**Product:** a remote-controlled robot that climbs steel ship hulls and storage tanks and strips paint, rust and growth with water jets.

**Who needs it**
- Naval dockyards and port authorities, which buy by public tender. They score purchase price, safety and repair by their own fitters.
- Today, crews strip hulls with hand lances from staging.

**Performance**
- Climb vertical plate at 10 m/min or more, on any heading, with 100 kg of hoses and cables hanging from it.
- Hold at least 1.5 times the total weight on flat plate with the jets on.
- Cross weld seams 3 mm high under full load.
- Clean a lane at least 300 mm wide, and draw off the water and paint.
- Run 1,500 hours between bearing changes.

**Safety**
- Without power it stays on the wall with its drives locked. A stop or a cut tether also ends the water pressure.
- Fitters can take it off the wall with hand tools and no power.

**Must fit**
- Pumps: 2,800 bar, 45 L/min, 9/16 inch tube with M26 x 1.5 gland.
- Vacuum hose: 2½ inch bore.
- Supply: 48 V DC, 1,500 W for driving.
- Fall line: energy absorber that yields at 6 kN.
- Tank openings of 600 x 450 mm, passed lengthwise.

**Limits**
- Width at most 1,100 mm.
- Mass at most 100 kg without hoses, for the yards' small davits.
- IP55, in sea air, spray and paint grit.
- Tyres, nozzles and seals changed with hand tools.

**Business**
- 100 robots a year.
- Build cost at most €30,000.
- Maker: a small-series machine shop. It has no foundry, and tooling must pay back within 300 robots.

The designer's answer:

**What the wall asks for**

1. **Weight.** I budget 80 kg for the robot, but my sum of the pieces is nearer 90, so I reckon with 90. With the hoses that is 190 × 9.81 = 1,864 N down the plate. Two drives on tyres of 130 mm radius each need 1,864 × 0.13 / 2 = 121 N m.

2. **Jet thrust.** 45 L/min at 2,800 bar leaves at about 748 m/s, so the jets push the robot off with 0.75 × 748 = 560 N.

**Staying on without power**

3. **Permanent magnets.** Vacuum over the whole permitted 1,100 x 600 mm footprint would need only 16 kPa for the same pull. It goes when the power goes, or when a weld passes under the lip. Electromagnets also let go with a cut tether. Each leg therefore carries five N52SH blocks on a steel yoke. I estimate 10.7 kN for both packs across 8.2 mm, still to be measured.

4. **What reaches the tyres.** The worst heading has the casters lowest.
   - Weight about 0.14 m off the wall puts 1,864 × 0.14 / 0.167 = 1.6 kN on them, when their wheels trail toward the axle.
   - The magnets sit 10 mm toward them from the axle, which adds 0.6 kN.
   - Taking off the jets and the skirt springs as well leaves 7.8 kN. At a friction of 0.5 that holds 3.9 kN, or 2.1 times the weight.

5. **The gap.** The wear plates lie 7.5 mm off the wall. The tyres should give 1.8, which leaves 5.7. A smaller gap pulls harder but leaves less over a seam. The wear plate is 2 mm stainless steel 316, which hardly disturbs the field, with both ends turned up at 45 degrees.

**Driving with two motors**

6. **Two driven axles.** Four driven corners would double the motors, reducers and drivers, against the cost aim. Each leg has one axle with a 260 mm tyre on either side, so the magnets hang between their own wheels. Two casters steady one end. A sprung nose castor catches the other when the robot leans back.

7. **Motor lying in the shoulder.** An upright motor is 122 mm long with brake and encoder. Within the 450 mm opening, with the skirt drooping, it leaves about 97 for a 100:1 reducer and its coupling. That is tight, and it moves the weight further off the wall. A right-angle reducer points down the leg instead, and a 2:1 bevel pair turns the axle.

8. **Torque and speed.** The reducer is the limit: 120 N m × 2, taken as 200 after losses. Climbing needs 121. Skirt drag at full vacuum adds about (180 + 580) × 0.5 × 0.13 / 2 = 25, so 146 in all. A 3 mm weld asks 3,900 × 0.028 = 109 more for a moment, and with the casters uppermost up to 5,350 × 0.028 = 150. That, and tyres scrubbing in turns, draws on the drive's peak of 330 N m. At 2,700 rpm the axle turns 13.5 rpm, which is 11.0 m/min. Each pack loads its two 6207 bearings with about 2.7 kN each.

**Water through a turning joint**

9. **Jets that spin themselves.** A motor would add a drive, a cable and seals in the wettest place. Instead, the eight nozzles lean 2.5 degrees: 560 × sin 2.5° × 0.136 = 3.3 N m. A ring magnet brakes the shaft by eddy currents in the aluminium swivel body, to an estimated 780 rpm. The outer fan reaches a radius of 165 mm.

10. **Swivel.** Water on the 6 mm pin gives 7.9 kN, less the jets' 0.56. A 51305 thrust bearing then lasts (34.5 / 7.4)³ × 10⁶ / (780 × 60) = 2,170 hours. The carbide pin and bush don't touch. They leak a little water, which leaves by weep holes. Shaft, cap, hub, arms and heads are age-hardened stainless 15-5PH, tougher under pressure than the axles' 420, with cones harder than their seats (38 against 33 HRC).

11. **Skirt.** It floats from 14 mm down to 15 mm up on six springs, which press it on with 180 N. A relief valve admits 150 m³/h, which runs at 29 m/s through the 43 mm throat of the suction elbow and carries the water off.

**A body without castings**

12. **Flat plates.** A cast body needs patterns and a foundry that we don't have. A welded one warps, and opens for repair only through its hatches. We pin and screw milled aluminium panels between two 8 mm face plates, with liquid gasket in the seams.

13. **Wet and dry.** The swivel stands in an open centre bay. Bulkheads close off a dry half on each side, and one cable crosses through two glands. Each half has its own 40 A socket and servo driver. Motor, encoder and supply leads plug in under a hatch.

14. **Stopping.** Two relays in series release the drivers and the motors' spring brakes. Their second contacts hold the pump's dump valve shut. An open loop therefore removes the torque, sets the brakes and dumps the water.

15. **Falling and coming off.** With an even pull, two eyes share the absorber's 6 kN. If the robot falls while heading sideways, one eye can take it all, 1.1 kN more than an M10 eye's rating of 4.9. So all four are M12, rated for 700 × 9.81 = 6.9 kN. Pulled sideways, the shank presses on its bracket with 6,000 / (12 × 8) = 63 N/mm², of the 276 at which the aluminium yields. It also pries at its thread in the anchor block with 6 × 21 / 11 = 11.5 kN, and that strips at about 65. Pulled straight out, the block hangs on its M6 and M4 screws, which yield in shear at (20.1 + 8.8) × 600 × 0.58 = 10.1 kN. An M12 jack screw behind each leg, with 65 mm of travel, prises the magnets away while the robot hangs on its line.

**Making 100 a year**
- Panels, gear cases and blocks: milled 6061, most panels with lightening pockets. The notch panel is bent from 5052.
- Wheels, carriers and the larger swivel parts: turned, then milled or drilled.
- Wear plates, yokes, jet stay and elbow foot: laser-cut.
- Tyres and skirt: simple press moulds, the only moulds that we have to pay for.
- Bought: motors, reducers, lapped bevel sets, magnets, carbide seal, nozzles, castors and the electronics apart from the control board.

**Assembly and service**
1. Build each gear case with its axle, carriers, reducer plate and leg panels.
2. Set the panels on the front plate's pins, add both drives and top panels, plug in the rear leads, and close with the back plate.
3. Lower the gear motors through the hatches. They come out the same way.
4. Screw the finished swivel to the shroud plate and tighten the jet bar before the drum goes over it. Add the skirt.
5. Raise the shroud into the body and fit the eyes.
6. Set the magnets on their yokes with a screw press, bolt these packs under the legs, then add the caps and casters.
7. Fit the inner wheels last. Each sits on a stub in a square socket. With one M12 screw out, it moves 10.5 mm inward and drops out.

**Check against the brief**
- Speed with 100 kg: met by calculation, 11.0 m/min.
- Hold: 2.1 by estimate; to be tested.
- 3 mm weld: 2.7 mm clearance when level, only about 0.3 when leaning on the nose castor (which must sit lower if the tyres give more), and about 1.6 times the weight by estimate; to be tested. Climbing onto it isn't shown: that takes 146 + 109 = 255 N m an axle, and the tyres grip with 3,900 × 0.5 × 0.13 = 254. Their give must be reckoned in, or the rubber must grip better. For holding, I expect 4 mm to be the limit at full load.
- Lane: met, 330 mm. Drawing off water: to be tested.
- Bearing life: met for the thrust bearing by calculation, 2,170 hours against 1,500; the other bearings and the swivel's seals to be tested.
- Staying on, stop and water dump: to be tested, together with the ground box and the pump's dump valve, which aren't part of the robot.
- Hand removal: to be tested. The fall line must be tight first. With the jack screws right down, each pack still pulls about 500 N; how to part it from there is to be worked out.
- Pump, hose and supply connections: met, with an M26 x 1.5 port, a 65 mm spigot and two 40 A sockets. Strength at 2,800 bar isn't shown: stress and fatigue at the cross-bores must be calculated before release.
- Fall line: met by calculation, 3 kN an eye with an even pull. If the robot falls while heading sideways, one eye can take all 6 kN, of the 6.9 it is rated for.
- Tank opening: met, 536 x 390 mm with the nose castor turned out and the skirt drooping.
- Width: met, 955 mm.
- Mass: met at about 90 kg, to be weighed; my own 80 kg budget is missed.
- IP55: to be tested. The many gasketed seams of a plate body may leak; any that does needs a sealing cord. Against sea air the aluminium needs a coating, which isn't in the model yet.
- Hand-tool service: met for nozzles and for tyres, which are changed with their wheels. The shaft seals are pressed in; to be tested.
- Cost and tooling payback: not costed; the prices of pieces and moulds have to be added up first. Two drives, self-spinning jets and plate construction should help to keep them low.
- Other weak spots: the axles' stainless 420 needs a fresh-water rinse after salt (the yards have yet to be asked; otherwise it takes another steel), and with the casters uppermost the robot leans about 2 degrees onto its nose castor.

design.py (build123d, millimetres) builds the pieces and their assembly, and ends with product, the parts list, where each made piece names the folder of its shop programs. Its other words: bodies: what moves as one, the first standing still; joins: how the copies of a body hold; joints: a tree, each at 0 in the pose drawn; holds_by: the pair that keeps a setting, or hand, or load; stops: copies that meet at the end of a range; couples: gears, screws, belts and cables; rolls: how it runs on the floor; springs: their two ends; cables: drawn only; order: each copy with the way it comes from, and how far; show: about six seconds of the product at work; along: threaded on before the wire is fixed; carries: the load of its use; yearly: how many are made in a year; spec: the ratings, loads, sizes and flows of such a product; drives: what moves each axis; tools: tool points with their payload; unit: two parts of one bought reducer or screw. Part 1 of 4:

FILE: design.py
"""Magnetic wall climber that strips ships' hulls with rotating water jets."""

import math
from typing import NamedTuple

from build123d import *


# ---------------------------------------------------------------- Threads, holes and turned outlines
PITCH = {3: 0.5, 4: 0.7, 5: 0.8, 6: 1, 8: 1.25, 10: 1.5, 12: 1.75, 16: 2}
CLEARANCE = {3: 3.4, 4: 4.5, 5: 5.5, 6: 6.6, 8: 9, 10: 11, 12: 13.5}
CAP_HEAD = {3: 5.5, 4: 7, 5: 8.5, 6: 10, 8: 13, 12: 18}  # ISO 4762
COUNTERBORE = {5: 9.5, 6: 11, 12: 20}
FLUSH_HEAD = 2.24  # ISO 10642, in diameters
FINE = 1.5  # pitch of the sockets and of the large threads in the water path
LEAD_IN = 0.5
HAND_CHAMFER = 0.5  # on the edges that a hand meets, where a piece is too large to tumble
SLIP = 0.04  # off the shaft of a pilot
PRESS = 0.02  # of a bearing that is tight in its housing; on its shaft, half of that
CONE = math.tan(math.radians(60 / 2))  # of the seats in the water path
MALE_CONE = math.tan(math.radians(58 / 2))  # so it seals on a narrow ring at its tip, and beds into the softer seat there
EDGE_SCREW = 3  # in the edges of plates
EDGE_THREAD = 10
PLUG = (10, 1, 8)  # DIN 906: thread, pitch, length
RING_CORD = 2  # of the O-rings on pilots
RING_GROOVE = (2.7, 1.6)  # width, depth from the bore
UP, DOWN, RIGHT, LEFT, BACK, FRONT = (0, 0, 1), (0, 0, -1), (1, 0, 0), (-1, 0, 0), (0, 1, 0), (0, -1, 0)
SIDES = (-1, 1)
ABOVE = (Align.CENTER, Align.CENTER, Align.MIN)
BELOW = (Align.CENTER, Align.CENTER, Align.MAX)


class Holes(NamedTuple):
    """Like holes: their mouths, the way into the metal, diameter and depth."""
    at: list
    along: tuple
    d: float
    depth: float
    through: bool = True
    pitch: float = 0
    reamed: bool = False
    sink: float = 0
    counterbore: tuple = ()

    @property
    def drill(self):
        return self.d - (self.pitch or 0.2 * self.reamed)

    @property
    def drilled(self):
        return self.depth if self.through else self.depth + (3 * self.pitch or 0.5 * self.reamed)


class Port(NamedTuple):
    """A thread with a 60 degree cone seat in its floor, and the passage behind that; depths are from its mouth.
    A weep hole opens the room between thread and seat, so that a leaking cone drips and can't load the thread."""
    d: float
    pitch: float
    thread: float
    floor: float
    seat: float
    passage: float
    weep: float = 2.5

    def weep_holes(self, mouths, along, out, wall):
        at = [tuple(Vector(p) + Vector(along) * (self.floor - self.weep / 2 - 0.2) + Vector(out) * wall) for p in mouths]
        return Holes(at, tuple(-Vector(out)), self.weep, wall - (self.d - self.pitch) / 2 + 1)

    def depth_at(self, r):
        return self.floor + (self.seat / 2 - r) / CONE

    @property
    def cone(self):
        return [(d / 2, self.depth_at(d / 2)) for d in (self.seat, self.passage)]

    def outline(self, end):
        core = (self.d - self.pitch) / 2
        return [(self.d / 2, 0), (self.d / 2, self.thread), (core, self.thread), (core, self.floor), *self.cone, (self.passage / 2, end)]


def tapped(at, along, d, depth, through=False, pitch=None):
    return Holes(at, along, d, depth, through, pitch or PITCH[d])


def for_flush_screws(at, along, d, wall):
    return Holes(at, along, CLEARANCE[d], wall, sink=FLUSH_HEAD * d)


def for_cap_screws(at, along, d, wall, sunk=0):
    return Holes(at, along, CLEARANCE[d], wall, counterbore=(COUNTERBORE[d], sunk) if sunk else ())


def drill(*rows):
    for row in rows:
        with Locations(*[Plane(origin=p, z_dir=row.along) for p in row.at]):
            Cylinder(row.d / 2, row.depth, align=ABOVE, mode=Mode.SUBTRACT)
            if row.drilled > row.depth:
                Cylinder(row.drill / 2, row.drilled, align=ABOVE, mode=Mode.SUBTRACT)
            if row.sink:
                Cone(row.sink / 2, 1, row.sink / 2 - 1, align=ABOVE, mode=Mode.SUBTRACT)
            if row.counterbore:
                Cylinder(row.counterbore[0] / 2, row.counterbore[1], align=ABOVE, mode=Mode.SUBTRACT)


def sin(degrees):
    return math.sin(math.radians(degrees))


def cos(degrees):
    return math.cos(math.radians(degrees))


def tan(degrees):
    return math.tan(math.radians(degrees))


def on_circle(d, count, z, first=0, y=0):
    return [(d / 2 * cos(first + 360 * k / count), y + d / 2 * sin(first + 360 * k / count), z) for k in range(count)]


def on_corners(half_x, half_y, z, x=0, y=0):
    return [(x + i * half_x, y + j * half_y, z) for i in SIDES for j in SIDES]


def steps(start, *runs, bore=False, lead=LEAD_IN):
    """Radius and height along a row of (diameter, up to) runs, with a lead-in on each corner that stands out."""
    out, points = -1 if bore else 1, []
    for k, (d, end) in enumerate(runs):
        rises = [out * (d - runs[n][0]) / 2 if 0 <= n < len(runs) else lead for n in (k - 1, k + 1)]
        low, high = (max(min(lead, rise), 0) for rise in rises)
        points += [(d / 2 - out * low, start), (d / 2, start + low), (d / 2, end - high), (d / 2 - out * high, end)]
        start = end
    return [p for p, before in zip(points, [None] + points) if before is None or math.dist(p, before) > 1e-6]


def half_section(outside, bore=()):
    with BuildSketch(Plane.XZ) as section:
        with BuildLine():
            Polyline(*outside, *(bore[::-1] or [(0, outside[-1][1]), (0, outside[0][1])]), close=True)
        make_face()
    return section.sketch


def corner(sketch, x, y):
    return sketch.vertices().sort_by_distance((x, y, 0))[0]


def widened(outline, by):
    width, length, radius = outline
    return width + 2 * by, length + 2 * by, radius + by


def cut_pocket(x0, x1, half_y, top, depth, radius):
    with BuildSketch(Plane.XY.offset(top)) as outline:
        with Locations(((x0 + x1) / 2, 0)):
            RectangleRounded(x1 - x0, 2 * half_y, radius)
    extrude(outline.sketch, -depth, mode=Mode.SUBTRACT)


def cut_groove(outer, inner, low, width):
    with BuildSketch(Plane.XY.offset(low)) as groove:
        Circle(outer / 2)
        Circle(inner / 2, mode=Mode.SUBTRACT)
    extrude(groove.sketch, width, mode=Mode.SUBTRACT)


def cut_flats(across, low, high):
    with Locations(*[(side * across, 0, low) for side in SIDES]):
        Box(across, across, high - low, align=ABOVE, mode=Mode.SUBTRACT)


# ---------------------------------------------------------------- Main sizes
HEIGHT = 376
HALF_DEPTH = 100
LEG_X = 359
LEG_W = 106
LEG_Z = 67
SLOPE = 60  # of the notch and of the arms' undersides
NOTCH_TOP_X = 171
NOTCH_Z = 201
NOTCH_R = 20
ARCH_X = 222
ARCH_Z = 240
ARCH_R = 12
BELLY_Z = 107
FACE_T = 8
PANEL_T = 10
BELLY_T = 6
ROOF_Z = 266
AXLE_Y = 10
TYRE_D = 260
AXLE_Z = TYRE_D / 2
OUTER_X = LEG_X + LEG_W / 2
INNER_X = LEG_X - LEG_W / 2
INNER_Y = HALF_DEPTH - FACE_T
SWIVEL_HOLE = 106
POCKET_R = 8.5  # inside corners of milled pockets


def notch_x(z):
    return NOTCH_TOP_X - (HEIGHT - z) / tan(SLOPE)


def flank_x(z):
    return ARCH_X - (ARCH_Z - z) / tan(SLOPE)


# ---------------------------------------------------------------- Panels between the face plates (x along the outline, z = 0 outside)
# Their seams close between milled faces on a film of liquid gasket, and get a bead of sealant from inside, the last ones through the hatches
CASE_TOP = 194
MOUNT_T = 12
MOUNT_TOP = CASE_TOP + MOUNT_T
PANEL_POCKET_DEPTH = 7  # lightening pockets on the inside
MID = PANEL_T / 2
LIP_X = MID / tan(SLOPE)
SEAT_X = PANEL_T * sin(SLOPE)
TOP_L = OUTER_X - NOTCH_TOP_X
LID_T = 3
TOP_T = 12
SIDE_L = HEIGHT - LID_T - TOP_T - MOUNT_TOP
LEG_WALL_L = ROOF_Z + PANEL_T - MOUNT_TOP
ROOF_L = INNER_X - flank_x(ROOF_Z)
FLANK_L = (ROOF_Z - BELLY_Z - BELLY_T) / sin(SLOPE)
SHELF_X = 82
SHELF_L = flank_x(NOTCH_Z) - PANEL_T / sin(SLOPE) - SHELF_X
BULKHEAD_X = 71
BULKHEAD_L = 80
CORD = (6.5, 79.2, 195.8)  # diameter, x, z: seals the wedge between bulkhead, shelf and notch panel
HANDLE_Z = 325
HANDLE_Y = 62
ROOF_SCREW_Y = 50
BELLY_SCREW_Y = 55
SHROUD_SCREW_Y = 76  # the shroud hangs from the bulkheads on screws of its own
GLAND_Y = 62
GLAND_Z = 148
DRIVER_X = 146
DRIVER_SCREWS = (30, 61)
BOARD_X = 124
BOARD_SCREWS = (29, 54)
CABLE_SLOT = (137, 77, 46, 18)  # x, y, length, width
SLOT_CHAMFER = 1
PIN = (4, 10)  # half in the front plate, half in a panel's edge
FOOT_SCREW_Y = 32  # side panel and leg wall are screwed to the reducer plate
PANEL_FOOT_HOLES = tapped([(0, side * FOOT_SCREW_Y, MID) for side in SIDES], RIGHT, EDGE_SCREW, EDGE_THREAD)
# Each top panel is a frame round a hatch, through which the gear motor lifts out. A lid is screwed down on a sponge cord in it
HATCH = (221, 144, 30)
HATCH_X = 121.5
LID_CORD = 4
LID_GROOVE = (5, 2.8, 1.5)  # width, depth, land toward the hatch
LID_PLAY = 0.3  # to each face plate
LID_SPOTS = on_corners(109.5, 71, 0, HATCH_X) + on_corners(38, 84, 0, HATCH_X)
LID_HOLES = for_flush_screws(LID_SPOTS, UP, EDGE_SCREW, LID_T)
TOP_SCREW_Y = 62  # the frame is screwed down on the side panel
ANCHOR_L = 24
ANCHOR_Y = INNER_Y - ANCHOR_L / 2
ANCHOR_SCREW_AT = 163  # along the flank


def pin_holes(spots):
    return [Holes([(x, side * INNER_Y, z) for x, z in spots], (0, -side, 0), PIN[0] + 0.1, PIN[1] / 2 + 1, False) for side in SIDES if spots]


class Panel(NamedTuple):
    """Its place on the right side, its section, and where the screws, pockets and pins lie along it."""
    plane: Plane
    section: list
    screws: tuple
    pockets: tuple = ()
    holes: tuple = ()
    pocket_y: float = 74
    pins: tuple = ()
    screw_z: float = MID

    @property
    def edge_holes(self):
        screws = [tapped([(x, side * INNER_Y, self.screw_z) for x in self.screws], (0, -side, 0), EDGE_SCREW, EDGE_THREAD) for side in SIDES]
        return screws + pin_holes([(x, MID) for x in self.pins])

    def on_face(self, along):
        return [(p.X, p.Z) for p in (self.plane.from_local_coords((x, 0, self.screw_z)) for x in along)]


def square(length):
    return [(0, 0), (length, 0), (length, PANEL_T), (0, PANEL_T)]


LID_END = TOP_L + LID_T / tan(SLOPE)
LID_SECTION = [(0, 0), (TOP_L, 0), (LID_END, LID_T), (0, LID_T)]
TOP = Panel(Plane((OUTER_X, 0, HEIGHT - LID_T), LEFT, DOWN),
            [(0, 0), (LID_END, 0), (TOP_L + LIP_X, MID - LID_T), (TOP_L + LIP_X - (TOP_T + LID_T - MID) * tan(SLOPE), TOP_T), (0, TOP_T)], (10, 118.5, 227), (),
            (for_flush_screws([(MID, side * TOP_SCREW_Y, 0) for side in SIDES], UP, EDGE_SCREW, TOP_T), tapped(LID_SPOTS, UP, EDGE_SCREW, 6)), screw_z=3)
SIDE = Panel(Plane((OUTER_X, 0, MOUNT_TOP), UP, LEFT), square(SIDE_L), (12, 80.5, 149), ((15, 104),),
             (for_flush_screws([(HANDLE_Z - MOUNT_TOP, side * HANDLE_Y, PANEL_T) for side in SIDES], DOWN, 6, PANEL_T), PANEL_FOOT_HOLES,
              tapped([(SIDE_L, side * TOP_SCREW_Y, MID) for side in SIDES], LEFT, EDGE_SCREW, EDGE_THREAD)))
LEG_WALL = Panel(Plane((INNER_X, 0, MOUNT_TOP), UP, RIGHT), square(LEG_WALL_L), (60,), ((15, 54),),
                 (for_flush_screws([(LEG_WALL_L - MID, side * ROOF_SCREW_Y, PANEL_T) for side in SIDES], DOWN, EDGE_SCREW, PANEL_T), PANEL_FOOT_HOLES))
ROOF = Panel(Plane((INNER_X, 0, ROOF_Z), LEFT, UP),
             [(0, 0), (ROOF_L, 0), (ROOF_L + SEAT_X, MID), (ROOF_L + SEAT_X, PANEL_T), (0, PANEL_T)], (10, 64), ((18, 64),),
             (tapped([(0, side * ROOF_SCREW_Y, MID) for side in SIDES], RIGHT, EDGE_SCREW, EDGE_THREAD),))
FLANK = Panel(Plane((flank_x(ROOF_Z), 0, ROOF_Z), (-cos(SLOPE), 0, -sin(SLOPE)), (-sin(SLOPE), 0, cos(SLOPE))),
              [(0, 0), (FLANK_L, 0), (FLANK_L + 2 * LIP_X, PANEL_T), (0, PANEL_T)], (12.5, 62.5), ((8, 77), (96, 154)),
              (for_flush_screws([(ANCHOR_SCREW_AT, side * ANCHOR_Y, 0) for side in SIDES], UP, 4, PANEL_T),), pins=(37, 140))
SHELF = Panel(Plane((SHELF_X, 0, NOTCH_Z), RIGHT, DOWN),
              [(0, 0), (SHELF_L, 0), (SHELF_L - 2 * LIP_X, PANEL_T), (0, PANEL_T)], (6.5, 95.5), ((10, 92),),
              (tapped(on_corners(*DRIVER_SCREWS, PANEL_T, DRIVER_X - SHELF_X), DOWN, 4, PANEL_T, True),
               tapped(on_corners(*BOARD_SCREWS, PANEL_T, BOARD_X - SHELF_X), DOWN, 3, PANEL_T, True)), pocket_y=35, pins=(20, 84))
BULKHEAD = Panel(Plane((BULKHEAD_X, 0, BELLY_Z + BELLY_T), UP, RIGHT), square(BULKHEAD_L), (34.5, 68), ((8, 72),),
                 (tapped([(GLAND_Z - BELLY_Z - BELLY_T, -GLAND_Y, PANEL_T)], DOWN, 12, PANEL_T, True, FINE),
                  tapped([(0, side * BELLY_SCREW_Y, MID) for side in SIDES], RIGHT, 4, 12),
                  tapped([(0, side * SHROUD_SCREW_Y, MID) for side in SIDES], RIGHT, 5, 13)), pocket_y=45, pins=(12,))
INNER_PANELS = (FLANK, SHELF, BULKHEAD)
LEG_PANELS = (SIDE, LEG_WALL, ROOF)


def make_panel(panel):
    with BuildPart() as part:
        with BuildSketch(Plane.XZ):
            with BuildLine():
                Polyline(*panel.section, close=True)
            make_face()
        extrude(amount=INNER_Y, both=True)
        for x0, x1 in panel.pockets:
            cut_pocket(x0, x1, panel.pocket_y, PANEL_T, PANEL_POCKET_DEPTH, POCKET_R)
        drill(*panel.edge_holes, *panel.holes)
    return part.part


def make_top_panel():
    width, depth, land = LID_GROOVE
    with BuildPart() as panel:
        add(make_panel(TOP))
        with BuildSketch():
            with Locations((HATCH_X, 0)):
                RectangleRounded(*HATCH)
        extrude(amount=TOP_T, mode=Mode.SUBTRACT)
        with BuildSketch():
            with Locations((HATCH_X, 0)):
                RectangleRounded(*widened(HATCH, land + width))
                RectangleRounded(*widened(HATCH, land), mode=Mode.SUBTRACT)
        extrude(amount=depth, mode=Mode.SUBTRACT)
    return panel.part


def make_lid():
    with BuildPart() as lid:
        with BuildSketch(Plane.XZ):
            Polygon(*LID_SECTION, align=None)
        extrude(amount=INNER_Y - LID_PLAY, both=True)
        drill(LID_HOLES)
    return lid.part


def make_side_panel():
    return make_panel(SIDE)


def make_leg_wall():
    return make_panel(LEG_WALL)


def make_wheel_roof():
    return make_panel(ROOF)


def make_flank_panel():
    return make_panel(FLANK)


def make_bulkhead():
    return make_panel(BULKHEAD)


def make_shelf():
    x, y, length, width = CABLE_SLOT
    with BuildPart() as shelf:
        add(make_panel(SHELF))
        with BuildSketch():
            with Locations(*[(x - SHELF_X, side * y) for side in SIDES]):
                SlotOverall(length, width)
        extrude(amount=PANEL_T, mode=Mode.SUBTRACT)
        chamfer(shelf.edges(Select.LAST).filter_by(Plane.XY), SLOT_CHAMFER)
    return shelf.part


def make_sealing_cord():
    with BuildPart() as cord:
        Cylinder(CORD[0] / 2, 2 * INNER_Y)
    return cord.part


# The notch panel is one bent plate; its origin is the middle of the notch floor.
NOTCH_RISE = HEIGHT - MID - NOTCH_Z
NOTCH_FLOOR_X = notch_x(NOTCH_Z)
NOTCH_SCREW_Z = (230, 358)
NOTCH_PIN_Z = 294


def on_notch_edge(*heights):
    return [(side * (notch_x(z) + MID / sin(SLOPE)), z - NOTCH_Z) for side in SIDES for z in heights]


NOTCH_SCREWS = [(0, -MID)] + on_notch_edge(*NOTCH_SCREW_Z)
NOTCH_HOLES = [tapped([(x, side * INNER_Y, z) for x, z in NOTCH_SCREWS], (0, -side, 0), EDGE_SCREW, EDGE_THREAD) for side in SIDES] + pin_holes(on_notch_edge(NOTCH_PIN_Z))


def make_notch_panel():
    end, under = NOTCH_FLOOR_X + NOTCH_RISE / tan(SLOPE), NOTCH_FLOOR_X + PANEL_T * tan(SLOPE / 2)
    half = [(NOTCH_FLOOR_X, 0), (end, NOTCH_RISE), (end + SEAT_X, NOTCH_RISE - MID), (under, -PANEL_T)]
    with BuildPart() as panel:
        with BuildSketch(Plane.XZ) as section:
            with BuildLine():
                Polyline(*half, *[(-x, z) for x, z in half[::-1]], close=True)
            make_face()
            fillet([corner(section, side * NOTCH_FLOOR_X, 0) for side in SIDES], NOTCH_R)
            fillet([corner(section, side * under, -PANEL_T) for side in SIDES], NOTCH_R + PANEL_T)
        extrude(amount=INNER_Y, both=True)
        Hole(SWIVEL_HOLE / 2)
        drill(*NOTCH_HOLES)
    return panel.part


BELLY_X = 145
BELLY_TOP = BELLY_Z + BELLY_T
EYE_X = 126
EYE_Z = 134
EYE_THREAD = 12
RESISTOR_X = 108
RESISTOR_SCREW_Y = 60
SHROUD_SPOTS = on_corners(BULKHEAD_X + MID, SHROUD_SCREW_Y, 0)
BELLY_HOLES = [for_flush_screws(on_corners(BULKHEAD_X + MID, BELLY_SCREW_Y, 0), UP, 4, BELLY_T),
               tapped(on_corners(RESISTOR_X, RESISTOR_SCREW_Y, 0), UP, 4, BELLY_T, True),
               for_flush_screws(on_corners(EYE_X, ANCHOR_Y, 0), UP, 6, BELLY_T), for_cap_screws(SHROUD_SPOTS, UP, 5, BELLY_T)]


def make_belly_plate():
    with BuildPart() as plate:
        Box(2 * BELLY_X, 2 * INNER_Y, BELLY_T, align=ABOVE)
        Hole(SWIVEL_HOLE / 2)
        drill(*BELLY_HOLES)
    return plate.part


# An anchor block behind each eye gives it 24 of thread, and clamps belly, flank and face plate together there
ANCHOR_H = 31
ANCHOR_BACK = -12
ANCHOR_TOE = flank_x(BELLY_TOP) - PANEL_T / sin(SLOPE) - EYE_X
ANCHOR_SECTION = [(ANCHOR_BACK, 0), (ANCHOR_TOE, 0), (ANCHOR_TOE + ANCHOR_H / tan(SLOPE), ANCHOR_H), (ANCHOR_BACK, ANCHOR_H)]
ANCHOR_HOLES = [tapped([(0, -ANCHOR_L / 2, EYE_Z - BELLY_TOP)], BACK, EYE_THREAD, ANCHOR_L, True), tapped([(0, 0, 0)], UP, 6, 11),
                tapped([tuple(FLANK.plane.from_local_coords((ANCHOR_SCREW_AT, 0, PANEL_T)) - (EYE_X, 0, BELLY_TOP))], tuple(FLANK.plane.z_dir), 4, 12)]


def make_anchor_block():
    with BuildPart() as block:
        with BuildSketch(Plane.XZ):
            Polygon(*ANCHOR_SECTION, align=None)
        extrude(amount=ANCHOR_L / 2, both=True)
        drill(*ANCHOR_HOLES)
    return block.part


# ---------------------------------------------------------------- Face plates (x across, y up, z = 0 inside)
CASE_SCREW_X = LEG_W / 2 - MID
CASE_SCREW_Z = (81, 149.5, 163)  # on both edges, on the outer one, on the inner one
DOWEL_D = 6
DOWEL_L = 12
DOWEL_SEAT = 8
FACE_DOWEL = (38, 115)
CASTER_SCREW_X = 20
CASTER_SCREW_Z = (136.5, 166.5)
POWER_SOCKET_D = 24
POWER_SOCKET_Z = 235
POWER_SOCKET_CHAMFER = 2.5
SIGNAL_SOCKET_D = 18
SIGNAL_SOCKET = (-101, 166)
SPARE_HOLES = (4, 15.5, 149.5)  # diameter, from the left eye, height: its bracket half covers them
STOP_BUTTON = (-300, 322)
CAMERA = (-175, 290)
STOP_D = 16
CAMERA_D = 20
BREATHER = (112, 168)  # one in each dry half
BREATHER_D = 12
SWIVEL_PLUG_Z = (133, 163)  # filler and bleed
CASE_PLUGS = ((-20, 178), (20, 118))  # filler, and level or drain
PLUG_WAY = 14  # through the back plate
JACK_SCREWS = (15, 79)
FACE_POCKET_DEPTH = 5
FACE_RIM = 14
BAY_POCKET = (0, 66, 118, 186)  # x, half width, from, to
LEG_POCKETS = [(side * LEG_X, 30, 220, 270) for side in SIDES]


def both_sides(spots):
    return [(side * x, z) for side in SIDES for x, z in spots]


INNER_SCREWS = both_sides([spot for panel in INNER_PANELS for spot in panel.on_face(panel.screws)]) + [(x, NOTCH_Z + z) for x, z in NOTCH_SCREWS]
LEG_SCREWS = both_sides([spot for panel in LEG_PANELS for spot in panel.on_face(panel.screws)]
                        + [(LEG_X + side * CASE_SCREW_X, CASE_SCREW_Z[k]) for side, k in ((1, 0), (1, 1), (-1, 0), (-1, 2))])
FACE_SCREWS = INNER_SCREWS + LEG_SCREWS + both_sides(TOP.on_face(TOP.screws))
FACE_PINS = both_sides([spot for panel in INNER_PANELS for spot in panel.on_face(panel.pins)]) + [(x, NOTCH_Z + z) for x, z in on_notch_edge(NOTCH_PIN_Z)]
FACE_DOWELS = [(side * LEG_X + k * FACE_DOWEL[0], FACE_DOWEL[1]) for side in SIDES for k in SIDES]
CASTER_SCREWS = [(side * LEG_X + k * CASTER_SCREW_X, z) for side in SIDES for k in SIDES for z in CASTER_SCREW_Z]
FACE_HOLES = [for_flush_screws([(x, z, FACE_T) for x, z in FACE_SCREWS], DOWN, EDGE_SCREW, FACE_T),
              for_cap_screws([(side * EYE_X, EYE_Z, FACE_T) for side in SIDES], DOWN, EYE_THREAD, FACE_T),
              Holes([(x, z, 0) for x, z in FACE_DOWELS], UP, DOWEL_D + 0.02, DOWEL_L - DOWEL_SEAT + 0.5, False, reamed=True)]
FRONT_HOLES = [for_cap_screws([(x, z, FACE_T) for x, z in CASTER_SCREWS], DOWN, 5, FACE_T),
               tapped([(side * LEG_X, POWER_SOCKET_Z, FACE_T) for side in SIDES], DOWN, POWER_SOCKET_D, FACE_T, True, FINE)._replace(sink=POWER_SOCKET_D + 2 * POWER_SOCKET_CHAMFER),
               tapped([(*SIGNAL_SOCKET, FACE_T)], DOWN, SIGNAL_SOCKET_D, FACE_T, True, FINE),
               Holes([(x, z, 0) for x, z in FACE_PINS], UP, PIN[0], PIN[1] / 2, False, reamed=True),
               Holes([(side * SPARE_HOLES[1] - EYE_X, SPARE_HOLES[2], FACE_T) for side in SIDES], DOWN, SPARE_HOLES[0], FACE_T / 2, False)]
BACK_HOLES = [Holes([(-x, z, FACE_T)], DOWN, d + 0.2, FACE_T) for (x, z), d in ((STOP_BUTTON, STOP_D), (CAMERA, CAMERA_D))]
BREATHER_HOLES = tapped([(x, z, FACE_T) for x, z in both_sides([BREATHER])], DOWN, BREATHER_D, FACE_T, True, FINE)
JACK_SCREW_HOLES = for_flush_screws([(side * LEG_X + k * JACK_SCREWS[0], JACK_SCREWS[1], 0) for side in SIDES[::-1] for k in SIDES], UP, 8, FACE_T)
PLUG_WAYS = [(0, z, FACE_T) for z in SWIVEL_PLUG_Z] + [(side * LEG_X - x, z, FACE_T) for side in SIDES for x, z in CASE_PLUGS]
BACK_HOLES += [BREATHER_HOLES, JACK_SCREW_HOLES, Holes(PLUG_WAYS, DOWN, PLUG_WAY, FACE_T, sink=PLUG_WAY + 2 * HAND_CHAMFER)]


def face_outline():
    half = [(NOTCH_FLOOR_X, NOTCH_Z), (NOTCH_TOP_X, HEIGHT), (OUTER_X, HEIGHT), (OUTER_X, LEG_Z), (INNER_X, LEG_Z),
            (INNER_X, ARCH_Z), (ARCH_X, ARCH_Z), (flank_x(BELLY_Z), BELLY_Z)]
    with BuildSketch() as outline:
        with BuildLine():
            Polyline(*[(-x, z) for x, z in half], *half[::-1], close=True)
        make_face()
        fillet([corner(outline, side * NOTCH_FLOOR_X, NOTCH_Z) for side in SIDES], NOTCH_R)
        fillet([corner(outline, side * x, ARCH_Z) for side in SIDES for x in (INNER_X, ARCH_X)], ARCH_R)
    return outline.sketch


def face_pockets(upright):
    top, roof, shelf, slant = HEIGHT - FACE_RIM, ROOF_Z + FACE_RIM, NOTCH_Z + FACE_RIM - PANEL_T, FACE_RIM / sin(SLOPE)
    with BuildSketch() as pockets:
        Polygon((OUTER_X - FACE_RIM, roof), (OUTER_X - FACE_RIM, top), (notch_x(top) + slant, top), (notch_x(shelf) + slant, shelf),
                (flank_x(shelf) - slant, shelf), (flank_x(roof) - slant, roof), align=None)
        mirror(about=Plane.YZ)
        for x, half_x, low, high in upright:
            with Locations((x, (low + high) / 2)):
                Rectangle(2 * half_x, high - low)
        fillet(pockets.vertices(), POCKET_R)
    return pockets.sketch


def make_face_plate(holes, *pockets):
    with BuildPart() as plate:
        extrude(face_outline(), FACE_T, dir=UP)
        chamfer(plate.edges().group_by(Axis.Z)[-1], HAND_CHAMFER)
        extrude(face_pockets(pockets), FACE_POCKET_DEPTH, dir=UP, mode=Mode.SUBTRACT)
        drill(*FACE_HOLES, *holes)
    return plate.part


def make_front_plate():
    return make_face_plate(FRONT_HOLES, BAY_POCKET)


def make_back_plate():
    return make_face_plate(BACK_HOLES, BAY_POCKET, *LEG_POCKETS)


HANDLE_D = 12
HANDLE_OUT = 42
HANDLE_R = 18
HANDLE_HOLES = [tapped([(0, side * HANDLE_Y, 0) for side in SIDES], RIGHT, 6, 14)]


def make_handle():
    with BuildPart() as handle:
        with BuildLine():
            FilletPolyline((0, -HANDLE_Y), (HANDLE_OUT, -HANDLE_Y), (HANDLE_OUT, HANDLE_Y), (0, HANDLE_Y), radius=HANDLE_R)
        with BuildSketch(Plane((0, -HANDLE_Y, 0), z_dir=RIGHT)):
            Circle(HANDLE_D / 2)
        sweep()
        drill(*HANDLE_HOLES)
    return handle.part


# ---------------------------------------------------------------- Gear case, the lower part of each leg (z = 0 at its underside)
# It holds 0.5 l of semi-fluid EP gear grease, NLGI 00, which clings to the teeth in any attitude
CASE_H = CASE_TOP - LEG_Z
CASE_ROOM = (80, 166, 30)
CASE_BOLTS = (35, 82)
CASE_BOLT_THREAD = 19
PACK_BOLT_SPOTS = on_corners(41.5, 86, 0)
CARRIER_D = 84
CARRIER_PCD = 98
CASE_WALL = (LEG_W - CASE_ROOM[0]) / 2
MOUNT_DOWELS = [(side * 46.5, side * 50) for side in SIDES]
SUMP_SCREW_Y = 87
CASE_AXLE_Z = AXLE_Z - LEG_Z
CASE_TOP_HOLES = [tapped(on_corners(*CASE_BOLTS, CASE_H), DOWN, 8, CASE_BOLT_THREAD),
                  Holes([(x, y, CASE_H) for x, y in MOUNT_DOWELS], DOWN, DOWEL_D, DOWEL_SEAT, False, reamed=True)]
CASE_BOTTOM_HOLES = [tapped(PACK_BOLT_SPOTS, UP, 6, CASE_BOLT_THREAD),
                     tapped([(0, side * SUMP_SCREW_Y, 0) for side in SIDES], UP, EDGE_SCREW, EDGE_THREAD)]
CARRIER_THREAD = CASE_WALL + 1  # right through, also where the wall thickens into the room's corner
CASE_SIDE_HOLES = [tapped([(side * LEG_W / 2, AXLE_Y + y, CASE_AXLE_Z + z) for z, y, _ in on_circle(CARRIER_PCD, 6, 0)], (-side, 0, 0), 6, CARRIER_THREAD, True)
                   for side in SIDES]
CASE_END_HOLES = [tapped([(k * CASE_SCREW_X, side * INNER_Y, z - LEG_Z) for k in SIDES for z in CASE_SCREW_Z], (0, -side, 0), EDGE_SCREW, EDGE_THREAD) for side in SIDES]
CASE_END_HOLES += [Holes([(k * FACE_DOWEL[0], side * INNER_Y, FACE_DOWEL[1] - LEG_Z) for k in SIDES], (0, -side, 0), DOWEL_D, DOWEL_SEAT, False, reamed=True)
                   for side in SIDES]
CASE_END_HOLES += [tapped([(k * CASTER_SCREW_X, -INNER_Y, z - LEG_Z) for k in SIDES for z in CASTER_SCREW_Z], BACK, 5, 13, True)]
CASE_PLUG_HOLES = tapped([(x, INNER_Y, z - LEG_Z) for x, z in CASE_PLUGS], FRONT, PLUG[0], 14, True, PLUG[1])
CASE_END_HOLES += [CASE_PLUG_HOLES]


def make_gear_case():
    with BuildPart() as case:
        Box(LEG_W, 2 * INNER_Y, CASE_H, align=ABOVE)
        with BuildSketch():
            RectangleRounded(*CASE_ROOM)
        extrude(amount=CASE_H, mode=Mode.SUBTRACT)
        with Locations(*[Plane((side * LEG_W / 2, AXLE_Y, CASE_AXLE_Z), z_dir=(-side, 0, 0)) for side in SIDES]):
            Cylinder(CARRIER_D / 2, LEG_W / 2, align=ABOVE, mode=Mode.SUBTRACT)
            Cone(CARRIER_D / 2 + LEAD_IN, CARRIER_D / 2, LEAD_IN, align=ABOVE, mode=Mode.SUBTRACT)
        drill(*CASE_TOP_HOLES, *CASE_BOTTOM_HOLES, *CASE_SIDE_HOLES, *CASE_END_HOLES)
    return case.part


# Reducer, motor and pinion stand on a flange that is screwed from above, and lift out as one through the hatch
MOUNT_BORE = 64  # the pinion passes it
FLANGE = (80, 108, 18)
FLANGE_T = 8
FLANGE_SCREWS = (20, 47)
MOUNT_HOLES = [for_flush_screws(on_corners(LEG_W / 2 - MID, FOOT_SCREW_Y, 0), UP, EDGE_SCREW, MOUNT_T),
               for_cap_screws(on_corners(*CASE_BOLTS, 0), UP, 8, MOUNT_T),
               Holes([(x, y, 0) for x, y in MOUNT_DOWELS], UP, DOWEL_D + 0.02, DOWEL_L - DOWEL_SEAT + 0.5, False, reamed=True),
               tapped(on_corners(*FLANGE_SCREWS, MOUNT_T, y=AXLE_Y), DOWN, 6, MOUNT_T, True),
               Holes([(0, AXLE_Y + FLANGE_SCREWS[1], MOUNT_T)], DOWN, DOWEL_D, DOWEL_SEAT, False, reamed=True)]
REDUCER_Z = MOUNT_TOP + FLANGE_T
REDUCER_PILOT = 60  # output face of an 80 frame planetary reducer
REDUCER_PCD = 70
REDUCER_PILOT_DEPTH = 3.5
PINION_BEARING = (40, 47, 12)  # HK4012 on the pinion's hub: it takes the teeth's 7.5 kN at peak torque off the reducer's shaft
FLANGE_BORE = PINION_BEARING[1] - 2 * PRESS  # R6, as a drawn cup asks in light alloy
FLANGE_PILOT = (MOUNT_BORE - SLIP, 5)
FLANGE_BOSS = (55, 17.5)
FLANGE_LIP = (42, 1.5)  # the bearing is pressed down onto it
PINION_BEARING_Z = FLANGE_LIP[1] - FLANGE_BOSS[1]
FLANGE_HOLES = [for_flush_screws(on_circle(REDUCER_PCD, 4, 0, 45), UP, 6, FLANGE_T),
                for_cap_screws(on_corners(*FLANGE_SCREWS, FLANGE_T), DOWN, 6, FLANGE_T),
                Holes([(0, FLANGE_SCREWS[1], 0)], UP, DOWEL_D + 0.02, DOWEL_L - DOWEL_SEAT + 0.5, False, reamed=True)]
FLANGE_WAYS = Holes(on_circle(REDUCER_PCD, 4, -FLANGE_BOSS[1], 45), UP, 16, FLANGE_BOSS[1], False)  # past boss and pilot, for the countersink
FLANGE_SEATS = [(FLANGE_BORE / 2, PINION_BEARING_Z)] + steps(PINION_BEARING_Z, (FLANGE_BORE, FLANGE_T - REDUCER_PILOT_DEPTH), (REDUCER_PILOT, FLANGE_T), bore=True)[2:]


def make_reducer_plate():
    with BuildPart() as plate:
        Box(LEG_W, 2 * INNER_Y, MOUNT_T, align=ABOVE)
        drill(Holes([(0, AXLE_Y, MOUNT_T)], DOWN, MOUNT_BORE, MOUNT_T, sink=MOUNT_BORE + 2 * LEAD_IN), *MOUNT_HOLES)
    return plate.part


def make_reducer_flange():
    with BuildPart() as flange:
        with BuildSketch():
            RectangleRounded(*FLANGE)
        extrude(amount=FLANGE_T)
        Cylinder(FLANGE_PILOT[0] / 2, FLANGE_PILOT[1], align=BELOW)
        chamfer(flange.edges().group_by(Axis.Z)[0], LEAD_IN)
        Cylinder(FLANGE_BOSS[0] / 2, FLANGE_BOSS[1], align=BELOW)
        Hole(FLANGE_LIP[0] / 2)
        revolve(half_section(FLANGE_SEATS), Axis.Z, mode=Mode.SUBTRACT)
        drill(FLANGE_WAYS, *FLANGE_HOLES)
    return flange.part


# ---------------------------------------------------------------- Magnet pack under each leg
# The tyres give 1.8, which leaves 5.7 under the wear plates. Across the 8.2 to their faces both packs pull 10.7 kN.
# With 100 kg on the eyes, the jets on, the casters lowest and a friction of 0.5, the tyres hold 2.1 times the whole weight on flat plate,
# 1.6 times on a weld 3 high, and 1.2 times on one 4 high under 0.5 of paint; that is the highest weld for the full load.
SUMP_OUTLINE = (99.4, 2 * INNER_Y, 8.4)
YOKE_OUTLINE = (98, 2 * INNER_Y - 1, 7.5)  # and the shim's; both stay clear of the cap
SUMP_T = 10
SUMP = (36, 65, 6)  # half width, half length, depth
SUMP_LEAD_IN = 0.3
CAP_CORD = 1.5  # O-ring round the sump plate, which keeps the sea out of the cap
CAP_GROOVE = (2, 1.1, 1)  # width, depth, from the plate's underside
SHIM_T = 1
YOKE_T = 8
MAGNET_L = 99
MAGNET_H = 38
MAGNET_GAP = 0.4  # between blocks, filled with glue
MAGNET_SUNK = 5.5
MAGNET_CORNER = 15  # off the end blocks, for the yoke's screws
MAGNET_TOE = 4  # off the end blocks, for the wear plate's ramps


class Block(NamedTuple):
    """One kind of magnet in the Halbach row; its holes fit its own place on the yoke only, and only the right way round."""
    width: float
    screw_x: tuple

    @property
    def holes(self):
        return for_cap_screws([(x, 0, -MAGNET_H) for x in self.screw_x], UP, 5, MAGNET_H, MAGNET_SUNK)


END_BLOCK = Block(30, (-25, 25))  # north toward the wall
CROSS_BLOCK = Block(28, (-34, 8))  # north toward the end block, on its own +y
MIDDLE_BLOCK = Block(52, (-32, 32))  # south toward the wall
CROSS_Y = (MIDDLE_BLOCK.width + CROSS_BLOCK.width) / 2 + MAGNET_GAP
END_Y = CROSS_Y + (CROSS_BLOCK.width + END_BLOCK.width) / 2 + MAGNET_GAP
MAGNET_ROW = {END_BLOCK: [Rot(0, 0, turn) * Pos(0, END_Y) for turn in (180, 0)], MIDDLE_BLOCK: [Pos(0, 0)],
              CROSS_BLOCK: [Rot(0, 0, turn) * Pos(0, CROSS_Y) for turn in (180, 0)]}
SUMP_Z = LEG_Z - SUMP_T
YOKE_Z = SUMP_Z - SHIM_T - YOKE_T
CAP_Z = YOKE_Z - MAGNET_H
CAP_H = LEG_Z - CAP_Z
# The wear plate is a skid under the whole cap, with both ends turned up and screwed to its ramps.
# A bed of polyurethane bonds and seals it to the cap's rim; cast against the waxed blocks, it spreads a knock over them
WEAR_PLATE_T = 2
BED_T = 0.5
WEAR_Z = CAP_Z - BED_T - WEAR_PLATE_T
WEAR_FLAT_Y = 82
WEAR_BEND_R = 2
WEAR_SCREWS = ((-42, -14, 14, 42), 95)  # x, y
WEAR_HOLE = 4.2  # wide, so that its countersink is shallow
CAP_RAMP = 45
WEAR_KNEE_Y = WEAR_FLAT_Y - WEAR_PLATE_T * tan(CAP_RAMP / 2)
WEAR_RISE = (HALF_DEPTH - WEAR_FLAT_Y) * tan(CAP_RAMP)
CAP_FLAT_Y = WEAR_KNEE_Y + BED_T / tan(CAP_RAMP)
CAP_SCREW_X = 24
CAP_SCREW_Z = 62
CAP_LEDGE = 29
CAP_ROOM = widened(SUMP_OUTLINE, 0.1)
CAP_LEAD_IN = 0.6
CAP_CHAMFER = 2
CAP_WINDOW = (CAP_ROOM[0], 2 * (END_Y + 1) + END_BLOCK.width, 5.5)  # the magnets reach down through it
SUMP_HOLES = [for_cap_screws(PACK_BOLT_SPOTS, UP, 6, SUMP_T), for_flush_screws([(0, side * SUMP_SCREW_Y, 0) for side in SIDES], UP, EDGE_SCREW, SUMP_T)]
SUMP_EDGE_HOLES = [tapped([(k * CAP_SCREW_X, side * INNER_Y, CAP_SCREW_Z - SUMP_Z) for k in SIDES], (0, -side, 0), EDGE_SCREW, EDGE_THREAD) for side in SIDES]
CAP_HOLES = [for_flush_screws([(k * CAP_SCREW_X, side * HALF_DEPTH, CAP_SCREW_Z - CAP_Z) for k in SIDES], (0, -side, 0), EDGE_SCREW, FACE_T) for side in SIDES]
WEAR_HOLES = [Holes([(x, side * WEAR_SCREWS[1], (WEAR_SCREWS[1] - WEAR_FLAT_Y) * tan(CAP_RAMP)) for x in WEAR_SCREWS[0]], (0, -side * sin(CAP_RAMP), cos(CAP_RAMP)),
                    WEAR_HOLE, WEAR_PLATE_T, sink=FLUSH_HEAD * EDGE_SCREW) for side in SIDES]
CAP_RAMP_HOLES = [tapped([tuple(Vector(p) + Vector(row.along) * WEAR_PLATE_T - (0, 0, CAP_Z - WEAR_Z)) for p in row.at], row.along, EDGE_SCREW, 7) for row in WEAR_HOLES]
YOKE_HOLES = [for_cap_screws(PACK_BOLT_SPOTS, UP, 6, YOKE_T),
              tapped([tuple((place * Pos(x, 0)).position) for block, places in MAGNET_ROW.items() for place in places for x in block.screw_x], UP, 5, YOKE_T, True)]


def make_pack_plate(outline, thickness, *holes):
    with BuildPart() as plate:
        with BuildSketch():
            RectangleRounded(*outline)
        extrude(amount=thickness)
        drill(*holes)
    return plate.part


def make_sump_plate():
    half_x, half_y, depth = SUMP
    with BuildPart() as plate:
        add(make_pack_plate(SUMP_OUTLINE, SUMP_T))
        chamfer(plate.edges().group_by(Axis.Z)[0], SUMP_LEAD_IN)
        cut_pocket(-half_x, half_x, half_y, SUMP_T, depth, POCKET_R)
        with BuildSketch(Plane.XY.offset(CAP_GROOVE[2])):
            RectangleRounded(*CAP_ROOM)
            RectangleRounded(*widened(SUMP_OUTLINE, -CAP_GROOVE[1]), mode=Mode.SUBTRACT)
        extrude(amount=CAP_GROOVE[0], mode=Mode.SUBTRACT)
        drill(*SUMP_HOLES, *SUMP_EDGE_HOLES)
    return plate.part


def make_magnet_shim():  # sets the magnets' faces level with the cap's rim
    return make_pack_plate(YOKE_OUTLINE, SHIM_T, for_cap_screws(PACK_BOLT_SPOTS, UP, 6, SHIM_T))


def make_yoke():
    return make_pack_plate(YOKE_OUTLINE, YOKE_T, *YOKE_HOLES)


def make_magnet(block):
    with BuildPart() as magnet:
        Box(MAGNET_L, block.width, MAGNET_H, align=BELOW)
        if block == END_BLOCK:
            chamfer(magnet.edges().filter_by(Axis.Z).group_by(Axis.Y)[-1], MAGNET_CORNER)
            chamfer(magnet.edges().group_by(Axis.Z)[0].sort_by(Axis.Y)[-1], MAGNET_TOE)
        chamfer(magnet.edges(), LEAD_IN)
        drill(block.holes)
    return magnet.part


def make_wear_plate():
    half = [(WEAR_FLAT_Y, 0), (HALF_DEPTH, WEAR_RISE), (HALF_DEPTH - WEAR_PLATE_T * sin(CAP_RAMP), WEAR_RISE + WEAR_PLATE_T * cos(CAP_RAMP)), (WEAR_KNEE_Y, WEAR_PLATE_T)]
    with BuildPart() as plate:
        with BuildSketch(Plane.YZ) as section:
            Polygon(*half, *[(-y, z) for y, z in half[::-1]], align=None)
            fillet([corner(section, side * WEAR_KNEE_Y, WEAR_PLATE_T) for side in SIDES], WEAR_BEND_R)
            fillet([corner(section, side * WEAR_FLAT_Y, 0) for side in SIDES], WEAR_BEND_R + WEAR_PLATE_T)
        extrude(amount=LEG_W / 2, both=True)
        drill(*WEAR_HOLES)
    return plate.part


def make_magnet_bed():
    with BuildPart() as bed:
        Box(LEG_W, 2 * (WEAR_KNEE_Y - WEAR_BEND_R * tan(CAP_RAMP / 2)), BED_T, align=BELOW)
    return bed.part


def cap_window(radius):
    with BuildSketch() as window:
        Rectangle(*CAP_WINDOW[:2])
        chamfer(window.vertices(), MAGNET_CORNER)
        fillet(window.vertices(), radius)
    return window.sketch


def make_leg_cap():
    ramp, half_x = (HALF_DEPTH - CAP_FLAT_Y) * tan(CAP_RAMP), CAP_ROOM[0] / 2
    with BuildPart() as cap:
        with BuildSketch(Plane.YZ):
            Polygon((-CAP_FLAT_Y, 0), (CAP_FLAT_Y, 0), (HALF_DEPTH, ramp), (HALF_DEPTH, CAP_H), (-HALF_DEPTH, CAP_H), (-HALF_DEPTH, ramp), align=None)
        extrude(amount=LEG_W / 2, both=True)
        chamfer(cap.edges().filter_by(Axis.Y).group_by(Axis.Z)[-1], CAP_CHAMFER)
        cut_pocket(-half_x, half_x, CAP_ROOM[1] / 2, CAP_H, CAP_H - CAP_LEDGE, CAP_ROOM[2])
        chamfer(cap.faces().sort_by(Axis.Z)[-1].inner_wires()[0].edges(), CAP_LEAD_IN)
        extrude(cap_window(CAP_WINDOW[2]), CAP_LEDGE, dir=UP, mode=Mode.SUBTRACT)
        drill(*CAP_HOLES, *CAP_RAMP_HOLES)
    return cap.part


# A jack screw behind each leg takes the robot off the wall without power, once it hangs on its line.
# Screwed right down with 8 N m, it opens the gap to 35, where a pack pulls 500 N
JACK = (12, 140)
JACK_BLOCK = (48, 26, 25)
JACK_BLOCK_Z = 70
JACK_OUT = 14
JACK_TIP_Z = 20
JACK_TRAVEL = JACK_TIP_Z + JACK[1] - JACK_BLOCK_Z - JACK_BLOCK[2]
JACK_TURN = 360 * JACK_TRAVEL / PITCH[JACK[0]]
JACK_HOLES = [tapped([(0, JACK_OUT, JACK_BLOCK[2])], DOWN, JACK[0], JACK_BLOCK[2], True),
              tapped([(k * JACK_SCREWS[0], 0, JACK_SCREWS[1] - JACK_BLOCK_Z) for k in SIDES], BACK, 8, 19)]


def make_jack_block():
    with BuildPart() as block:
        Box(*JACK_BLOCK, align=(Align.CENTER, Align.MIN, Align.MIN))
        fillet(block.edges().filter_by(Axis.Z).group_by(Axis.Y)[-1], 5)
        drill(*JACK_HOLES)
    return block.part


# ---------------------------------------------------------------- Axle and its bearings (z outward from the middle of the leg)
AXLE_BEARING = (35, 72, 17)  # 6207
AXLE_SEAL = (35, 52, 7)
BEARING_AT = CASE_ROOM[0] / 2
JOURNAL_END = 68
AXLE_END = 112
WHEEL_SEAT_D = 30
COLLAR_D = 44
GEAR_BORE = 38
GEAR_NOSE = 4
GEAR_KEY = (10, 8, 32)
GEAR_KEY_AT = 21.5

GEAR_KEY_SEAT = 5
JOURNAL_D = AXLE_BEARING[0] + PRESS / 2
GEAR_SEAT_D = GEAR_BORE - SLIP / 2
AXLE_OUTLINE = steps(-JOURNAL_END, (JOURNAL_D, -BEARING_AT), (COLLAR_D, GEAR_NOSE), (GEAR_SEAT_D, BEARING_AT - 0.5), (JOURNAL_D, JOURNAL_END), (WHEEL_SEAT_D, AXLE_END), lead=0.8)
# The inner wheel sits on a stub that is drawn into a square socket in the axle. With that screw out it moves 10.5 inward, and drops out of its arch.
STUB_SOCKET = (20, 20, 3.5)
STUB_SOCKET_DEPTH = 10.5
STUB_ROOT_R = 0.5  # at the square's root, and round the socket's floor
STUB_SQUARE = widened(STUB_SOCKET, -0.05)
STUB_FROM = JOURNAL_END - STUB_SOCKET_DEPTH + 0.5
STUB_SCREW = (12, 60)
STUB_SUNK = 17.5
WASHER_D = 34  # holds each pinion on its shaft, and like the stub's head catches a wheel whose sleeve has slipped
WASHER_T = 5
STUB_OUTLINE = steps(JOURNAL_END, (WHEEL_SEAT_D, AXLE_END), (WASHER_D, AXLE_END + WASHER_T))
STUB_HOLE = for_cap_screws([(0, 0, AXLE_END + WASHER_T)], DOWN, STUB_SCREW[0], AXLE_END + WASHER_T - STUB_FROM, STUB_SUNK)
AXLE_HOLES = [tapped([(0, 0, STUB_SOCKET_DEPTH - JOURNAL_END)], UP, STUB_SCREW[0], 22), tapped([(0, 0, AXLE_END)], DOWN, 6, 14)]
CARRIER_FLANGE_D = 112
CARRIER_FLANGE_T = 8
CARRIER_L = 27
SEAL_FLOOR = 25.5
CARRIER_OUTLINE = steps(0, (CARRIER_D - SLIP, CASE_WALL), (CARRIER_FLANGE_D, CASE_WALL + CARRIER_FLANGE_T), (CARRIER_D, CARRIER_L))
# The outer rings slide in their seats. Shims behind them set the gear's place and the axle's end play.
AXLE_SHIM = (56, 72, 0.5)
END_PLAY = 0.1
CARRIER_GROOVE_Z = 5
CARRIER_BORE = steps(0, (AXLE_BEARING[1] + PRESS, AXLE_BEARING[2] + AXLE_SHIM[2] + END_PLAY / 2), (62, 18.6), (AXLE_SEAL[1], SEAL_FLOOR), (40, CARRIER_L), bore=True)
CARRIER_HOLES = [for_cap_screws(on_circle(CARRIER_PCD, 6, CASE_WALL + CARRIER_FLANGE_T), DOWN, 6, CARRIER_FLANGE_T)]


def cut_key_seat(key, radius, at):
    with BuildSketch(Plane((radius, 0, at), UP, RIGHT)) as seat:
        SlotOverall(key[2], key[0])
    extrude(seat.sketch, key[1], mode=Mode.SUBTRACT)


def make_axle():
    with BuildPart() as axle:
        revolve(half_section(AXLE_OUTLINE), Axis.Z)
        with BuildSketch(Plane.XY.offset(-JOURNAL_END)):
            RectangleRounded(*STUB_SOCKET)
        extrude(amount=STUB_SOCKET_DEPTH, mode=Mode.SUBTRACT)
        fillet(axle.edges(Select.LAST).group_by(Axis.Z)[-1], STUB_ROOT_R)
        chamfer(axle.faces().sort_by(Axis.Z)[0].inner_wires()[0].edges(), LEAD_IN)
        cut_key_seat(GEAR_KEY, GEAR_BORE / 2 - GEAR_KEY_SEAT, GEAR_KEY_AT)
        drill(*AXLE_HOLES)
    return axle.part


def make_stub_axle():
    with BuildPart() as stub:
        revolve(half_section(STUB_OUTLINE), Axis.Z)
        with BuildSketch(Plane.XY.offset(STUB_FROM)):
            RectangleRounded(*STUB_SQUARE)
        extrude(amount=JOURNAL_END - STUB_FROM)
        fillet(stub.edges(Select.LAST).group_by(Axis.Z)[-1], STUB_ROOT_R)
        chamfer(stub.edges().group_by(Axis.Z)[0], LEAD_IN)
        drill(STUB_HOLE)
    return stub.part


def make_bearing_carrier():
    with BuildPart() as carrier:
        revolve(half_section(CARRIER_OUTLINE, CARRIER_BORE), Axis.Z)
        cut_groove(CARRIER_D, CARRIER_D - 2 * RING_GROOVE[1], CARRIER_GROOVE_Z, RING_GROOVE[0])
        drill(*CARRIER_HOLES)
    return carrier.part


# ---------------------------------------------------------------- Straight bevel pair (apex at the origin)
# A gear cutter's stock 2:1 set, bored to size: its teeth are generated, case-hardened and lapped as a pair, which stays together.
MODULE = 3
PINION_TEETH = 18
GEAR_TEETH = 36
PRESSURE_ANGLE = 20
TOOTH_FACE = 18
TOOTH_SHIFT = 0.3
BACKLASH = 0.3
ROOT_ARC = 0.3 * MODULE  # height of the round root under the working depth
CONE_DISTANCE = MODULE * math.hypot(PINION_TEETH, GEAR_TEETH) / 2
TOE = CONE_DISTANCE - TOOTH_FACE


class Bevel(NamedTuple):
    teeth: int
    mate: int
    shift: float

    @property
    def cone(self):
        return math.atan2(self.teeth, self.mate)

    @property
    def addendum(self):
        return MODULE * (1 + self.shift)

    @property
    def dedendum(self):
        return MODULE * (1 - self.shift) + ROOT_ARC

    def point(self, along, above):
        """Radius and height of a point so far along the pitch line and above it."""
        return along * math.sin(self.cone) + above * math.cos(self.cone), along * math.cos(self.cone) - above * math.sin(self.cone)

    def flank(self, along, above):
        """A point of the spherical involute beside the gap on +x; above is measured at the heel."""
        base = math.asin(math.sin(self.cone) * cos(PRESSURE_ANGLE))
        cone = self.cone + math.atan(above / CONE_DISTANCE)
        roll = [math.acos(math.cos(a) / math.cos(base)) / math.sin(base) - math.acos(math.tan(base) / math.tan(a)) for a in (max(cone, base), self.cone)]
        half_gap = (math.pi / 2 - 2 * self.shift * tan(PRESSURE_ANGLE) + BACKLASH / 2 / MODULE) / self.teeth + roll[0] - roll[1]
        ray = Vector(math.sin(cone) * math.cos(half_gap), math.sin(cone) * math.sin(half_gap), math.cos(cone))
        return ray * (along / ray.dot(Vector(math.sin(self.cone), 0, math.cos(self.cone))))

    def gap(self, along):
        """The section of one tooth gap."""
        side = [self.flank(along, ROOT_ARC - self.dedendum + k * (2 * MODULE + 0.6) / 7) for k in range(8)]
        root_r, root_z = self.point(along, -self.dedendum * along / CONE_DISTANCE)
        other = [Vector(p.X, -p.Y, p.Z) for p in side]
        with BuildLine() as outline:
            Spline(*side)
            Line(side[-1], other[-1])
            Spline(*other[::-1])
            ThreePointArc(other[0], (root_r, 0, root_z), side[0])
        return Face(outline.wire())


PINION = Bevel(PINION_TEETH, GEAR_TEETH, TOOTH_SHIFT)
GEAR = Bevel(GEAR_TEETH, PINION_TEETH, -TOOTH_SHIFT)
GEAR_HUB_D = 56
GEAR_BACK = 37
GEAR_GROOVE_Z = 23
GEAR_TOE = GEAR.point(TOE, GEAR.addendum * TOE / CONE_DISTANCE)
GEAR_OUTLINE = [(GEAR_HUB_D / 2 - 1, GEAR_NOSE), (GEAR_HUB_D / 2, GEAR_NOSE + 1), (GEAR_HUB_D / 2, GEAR_TOE[1]), GEAR_TOE, GEAR.point(CONE_DISTANCE, GEAR.addendum),
                GEAR.point(CONE_DISTANCE, (CONE_DISTANCE * math.cos(GEAR.cone) - GEAR_BACK) / math.sin(GEAR.cone)), (COLLAR_D / 2 + 2, GEAR_BACK), (COLLAR_D / 2, BEARING_AT)]
GEAR_BORE_OUTLINE = steps(GEAR_NOSE, (GEAR_BORE, BEARING_AT), bore=True)
GEAR_KEYWAY = GEAR_BORE / 2 + 3.3
PINION_BORE = 20
PINION_HUB_D = PINION_BEARING[0] - SLIP / 2
PINION_NOSE = 39
PINION_SHIM = (20, 28, 0.5)  # sets the pinion's place
OUTPUT_SHOULDER = 72
PINION_BACK = OUTPUT_SHOULDER - PINION_SHIM[2]
PINION_KEY = (6, 6, 28)
PINION_KEY_AT = 56
PINION_KEY_SEAT = 3.5
PINION_KEYWAY = PINION_BORE / 2 + 2.8
PINION_TOE = PINION.point(TOE, PINION.addendum * TOE / CONE_DISTANCE)
PINION_HEEL = PINION.point(CONE_DISTANCE, -PINION.dedendum - 1.5)
PINION_OUTLINE = [(PINION_TOE[0] + (PINION_NOSE - PINION_TOE[1]) * PINION_TOE[0] / PINION_TOE[1], PINION_NOSE), PINION.point(CONE_DISTANCE, PINION.addendum),
                  PINION_HEEL, (PINION_HUB_D / 2, PINION_HEEL[1]), (PINION_HUB_D / 2, PINION_BACK - 1), (PINION_HUB_D / 2 - 1, PINION_BACK)]
PINION_BORE_OUTLINE = steps(PINION_NOSE, (PINION_BORE, PINION_BACK), bore=True)
WASHER_OUTLINE = steps(0, (WASHER_D, WASHER_T))
WASHER_BORE = [(FLUSH_HEAD * 6 / 2, 0), (CLEARANCE[6] / 2, (FLUSH_HEAD * 6 - CLEARANCE[6]) / 2), (CLEARANCE[6] / 2, WASHER_T)]


def cut_teeth(bevel):
    gap = loft([bevel.gap(TOE - 3), bevel.gap(CONE_DISTANCE + 2)], ruled=True, mode=Mode.PRIVATE)
    with PolarLocations(0, bevel.teeth):
        add(gap, mode=Mode.SUBTRACT)


def make_bevel_gear():
    with BuildPart() as gear:
        revolve(half_section(GEAR_OUTLINE, GEAR_BORE_OUTLINE), Axis.Z)
        with BuildSketch(Plane.XY.offset(GEAR_GROOVE_Z)):
            Circle(GEAR_TOE[0] + 0.2)
            Circle(GEAR_HUB_D / 2, mode=Mode.SUBTRACT)
        extrude(amount=-TOOTH_FACE, mode=Mode.SUBTRACT)
        cut_teeth(GEAR)
        Box(GEAR_KEYWAY, GEAR_KEY[0], 4 * BEARING_AT, align=(Align.MIN, Align.CENTER, Align.CENTER), mode=Mode.SUBTRACT)
    return gear.part


def make_bevel_pinion():
    with BuildPart() as pinion:
        revolve(half_section(PINION_OUTLINE, PINION_BORE_OUTLINE), Axis.Z)
        cut_teeth(PINION)
        Box(PINION_KEYWAY, PINION_KEY[0], PINION_BACK, align=(Align.MIN, Align.CENTER, Align.MIN), mode=Mode.SUBTRACT)
    return pinion.part


def make_end_washer():
    with BuildPart() as washer:
        revolve(half_section(WASHER_OUTLINE, WASHER_BORE), Axis.Z)
    return washer.part


# ---------------------------------------------------------------- Wheels (z = 0 on the side toward the leg)
WHEEL_W = 52
WHEEL_GAP = 7
RIM_D = 230
RIM_BORE = 214
HUB_D = 66
HUB_BORE = 41  # locking sleeve 30 x 41
HUB_FROM = 10
HUB_TO = 38
SPOKE_TO = 27
SPOKES = 6
SPOKE_W = 12
WINDOW = (78, 206, 10.5)  # inner and outer diameter, corner radius
WHEEL_OUTLINE = steps(0, (RIM_D, WHEEL_W), lead=0)
WHEEL_BORE = steps(0, (RIM_BORE, HUB_FROM), (HUB_BORE, HUB_TO), (RIM_BORE, WHEEL_W), bore=True, lead=1)
GROOVES = 36
GROOVE_DEPTH = 3
GROOVE_W = (1.2, 4.4)  # at the floor and at the tread, measured round the tyre
CHEVRON_SWEEP = 17
TYRE_EDGE_R = 3


def wheel_windows():
    with BuildSketch() as windows:
        Circle(WINDOW[1] / 2)
        Circle(WINDOW[0] / 2, mode=Mode.SUBTRACT)
        with PolarLocations(RIM_D / 4, SPOKES, 90):
            Rectangle(RIM_D / 2, SPOKE_W, mode=Mode.SUBTRACT)
        fillet(windows.vertices(), WINDOW[2])
    return windows.sketch
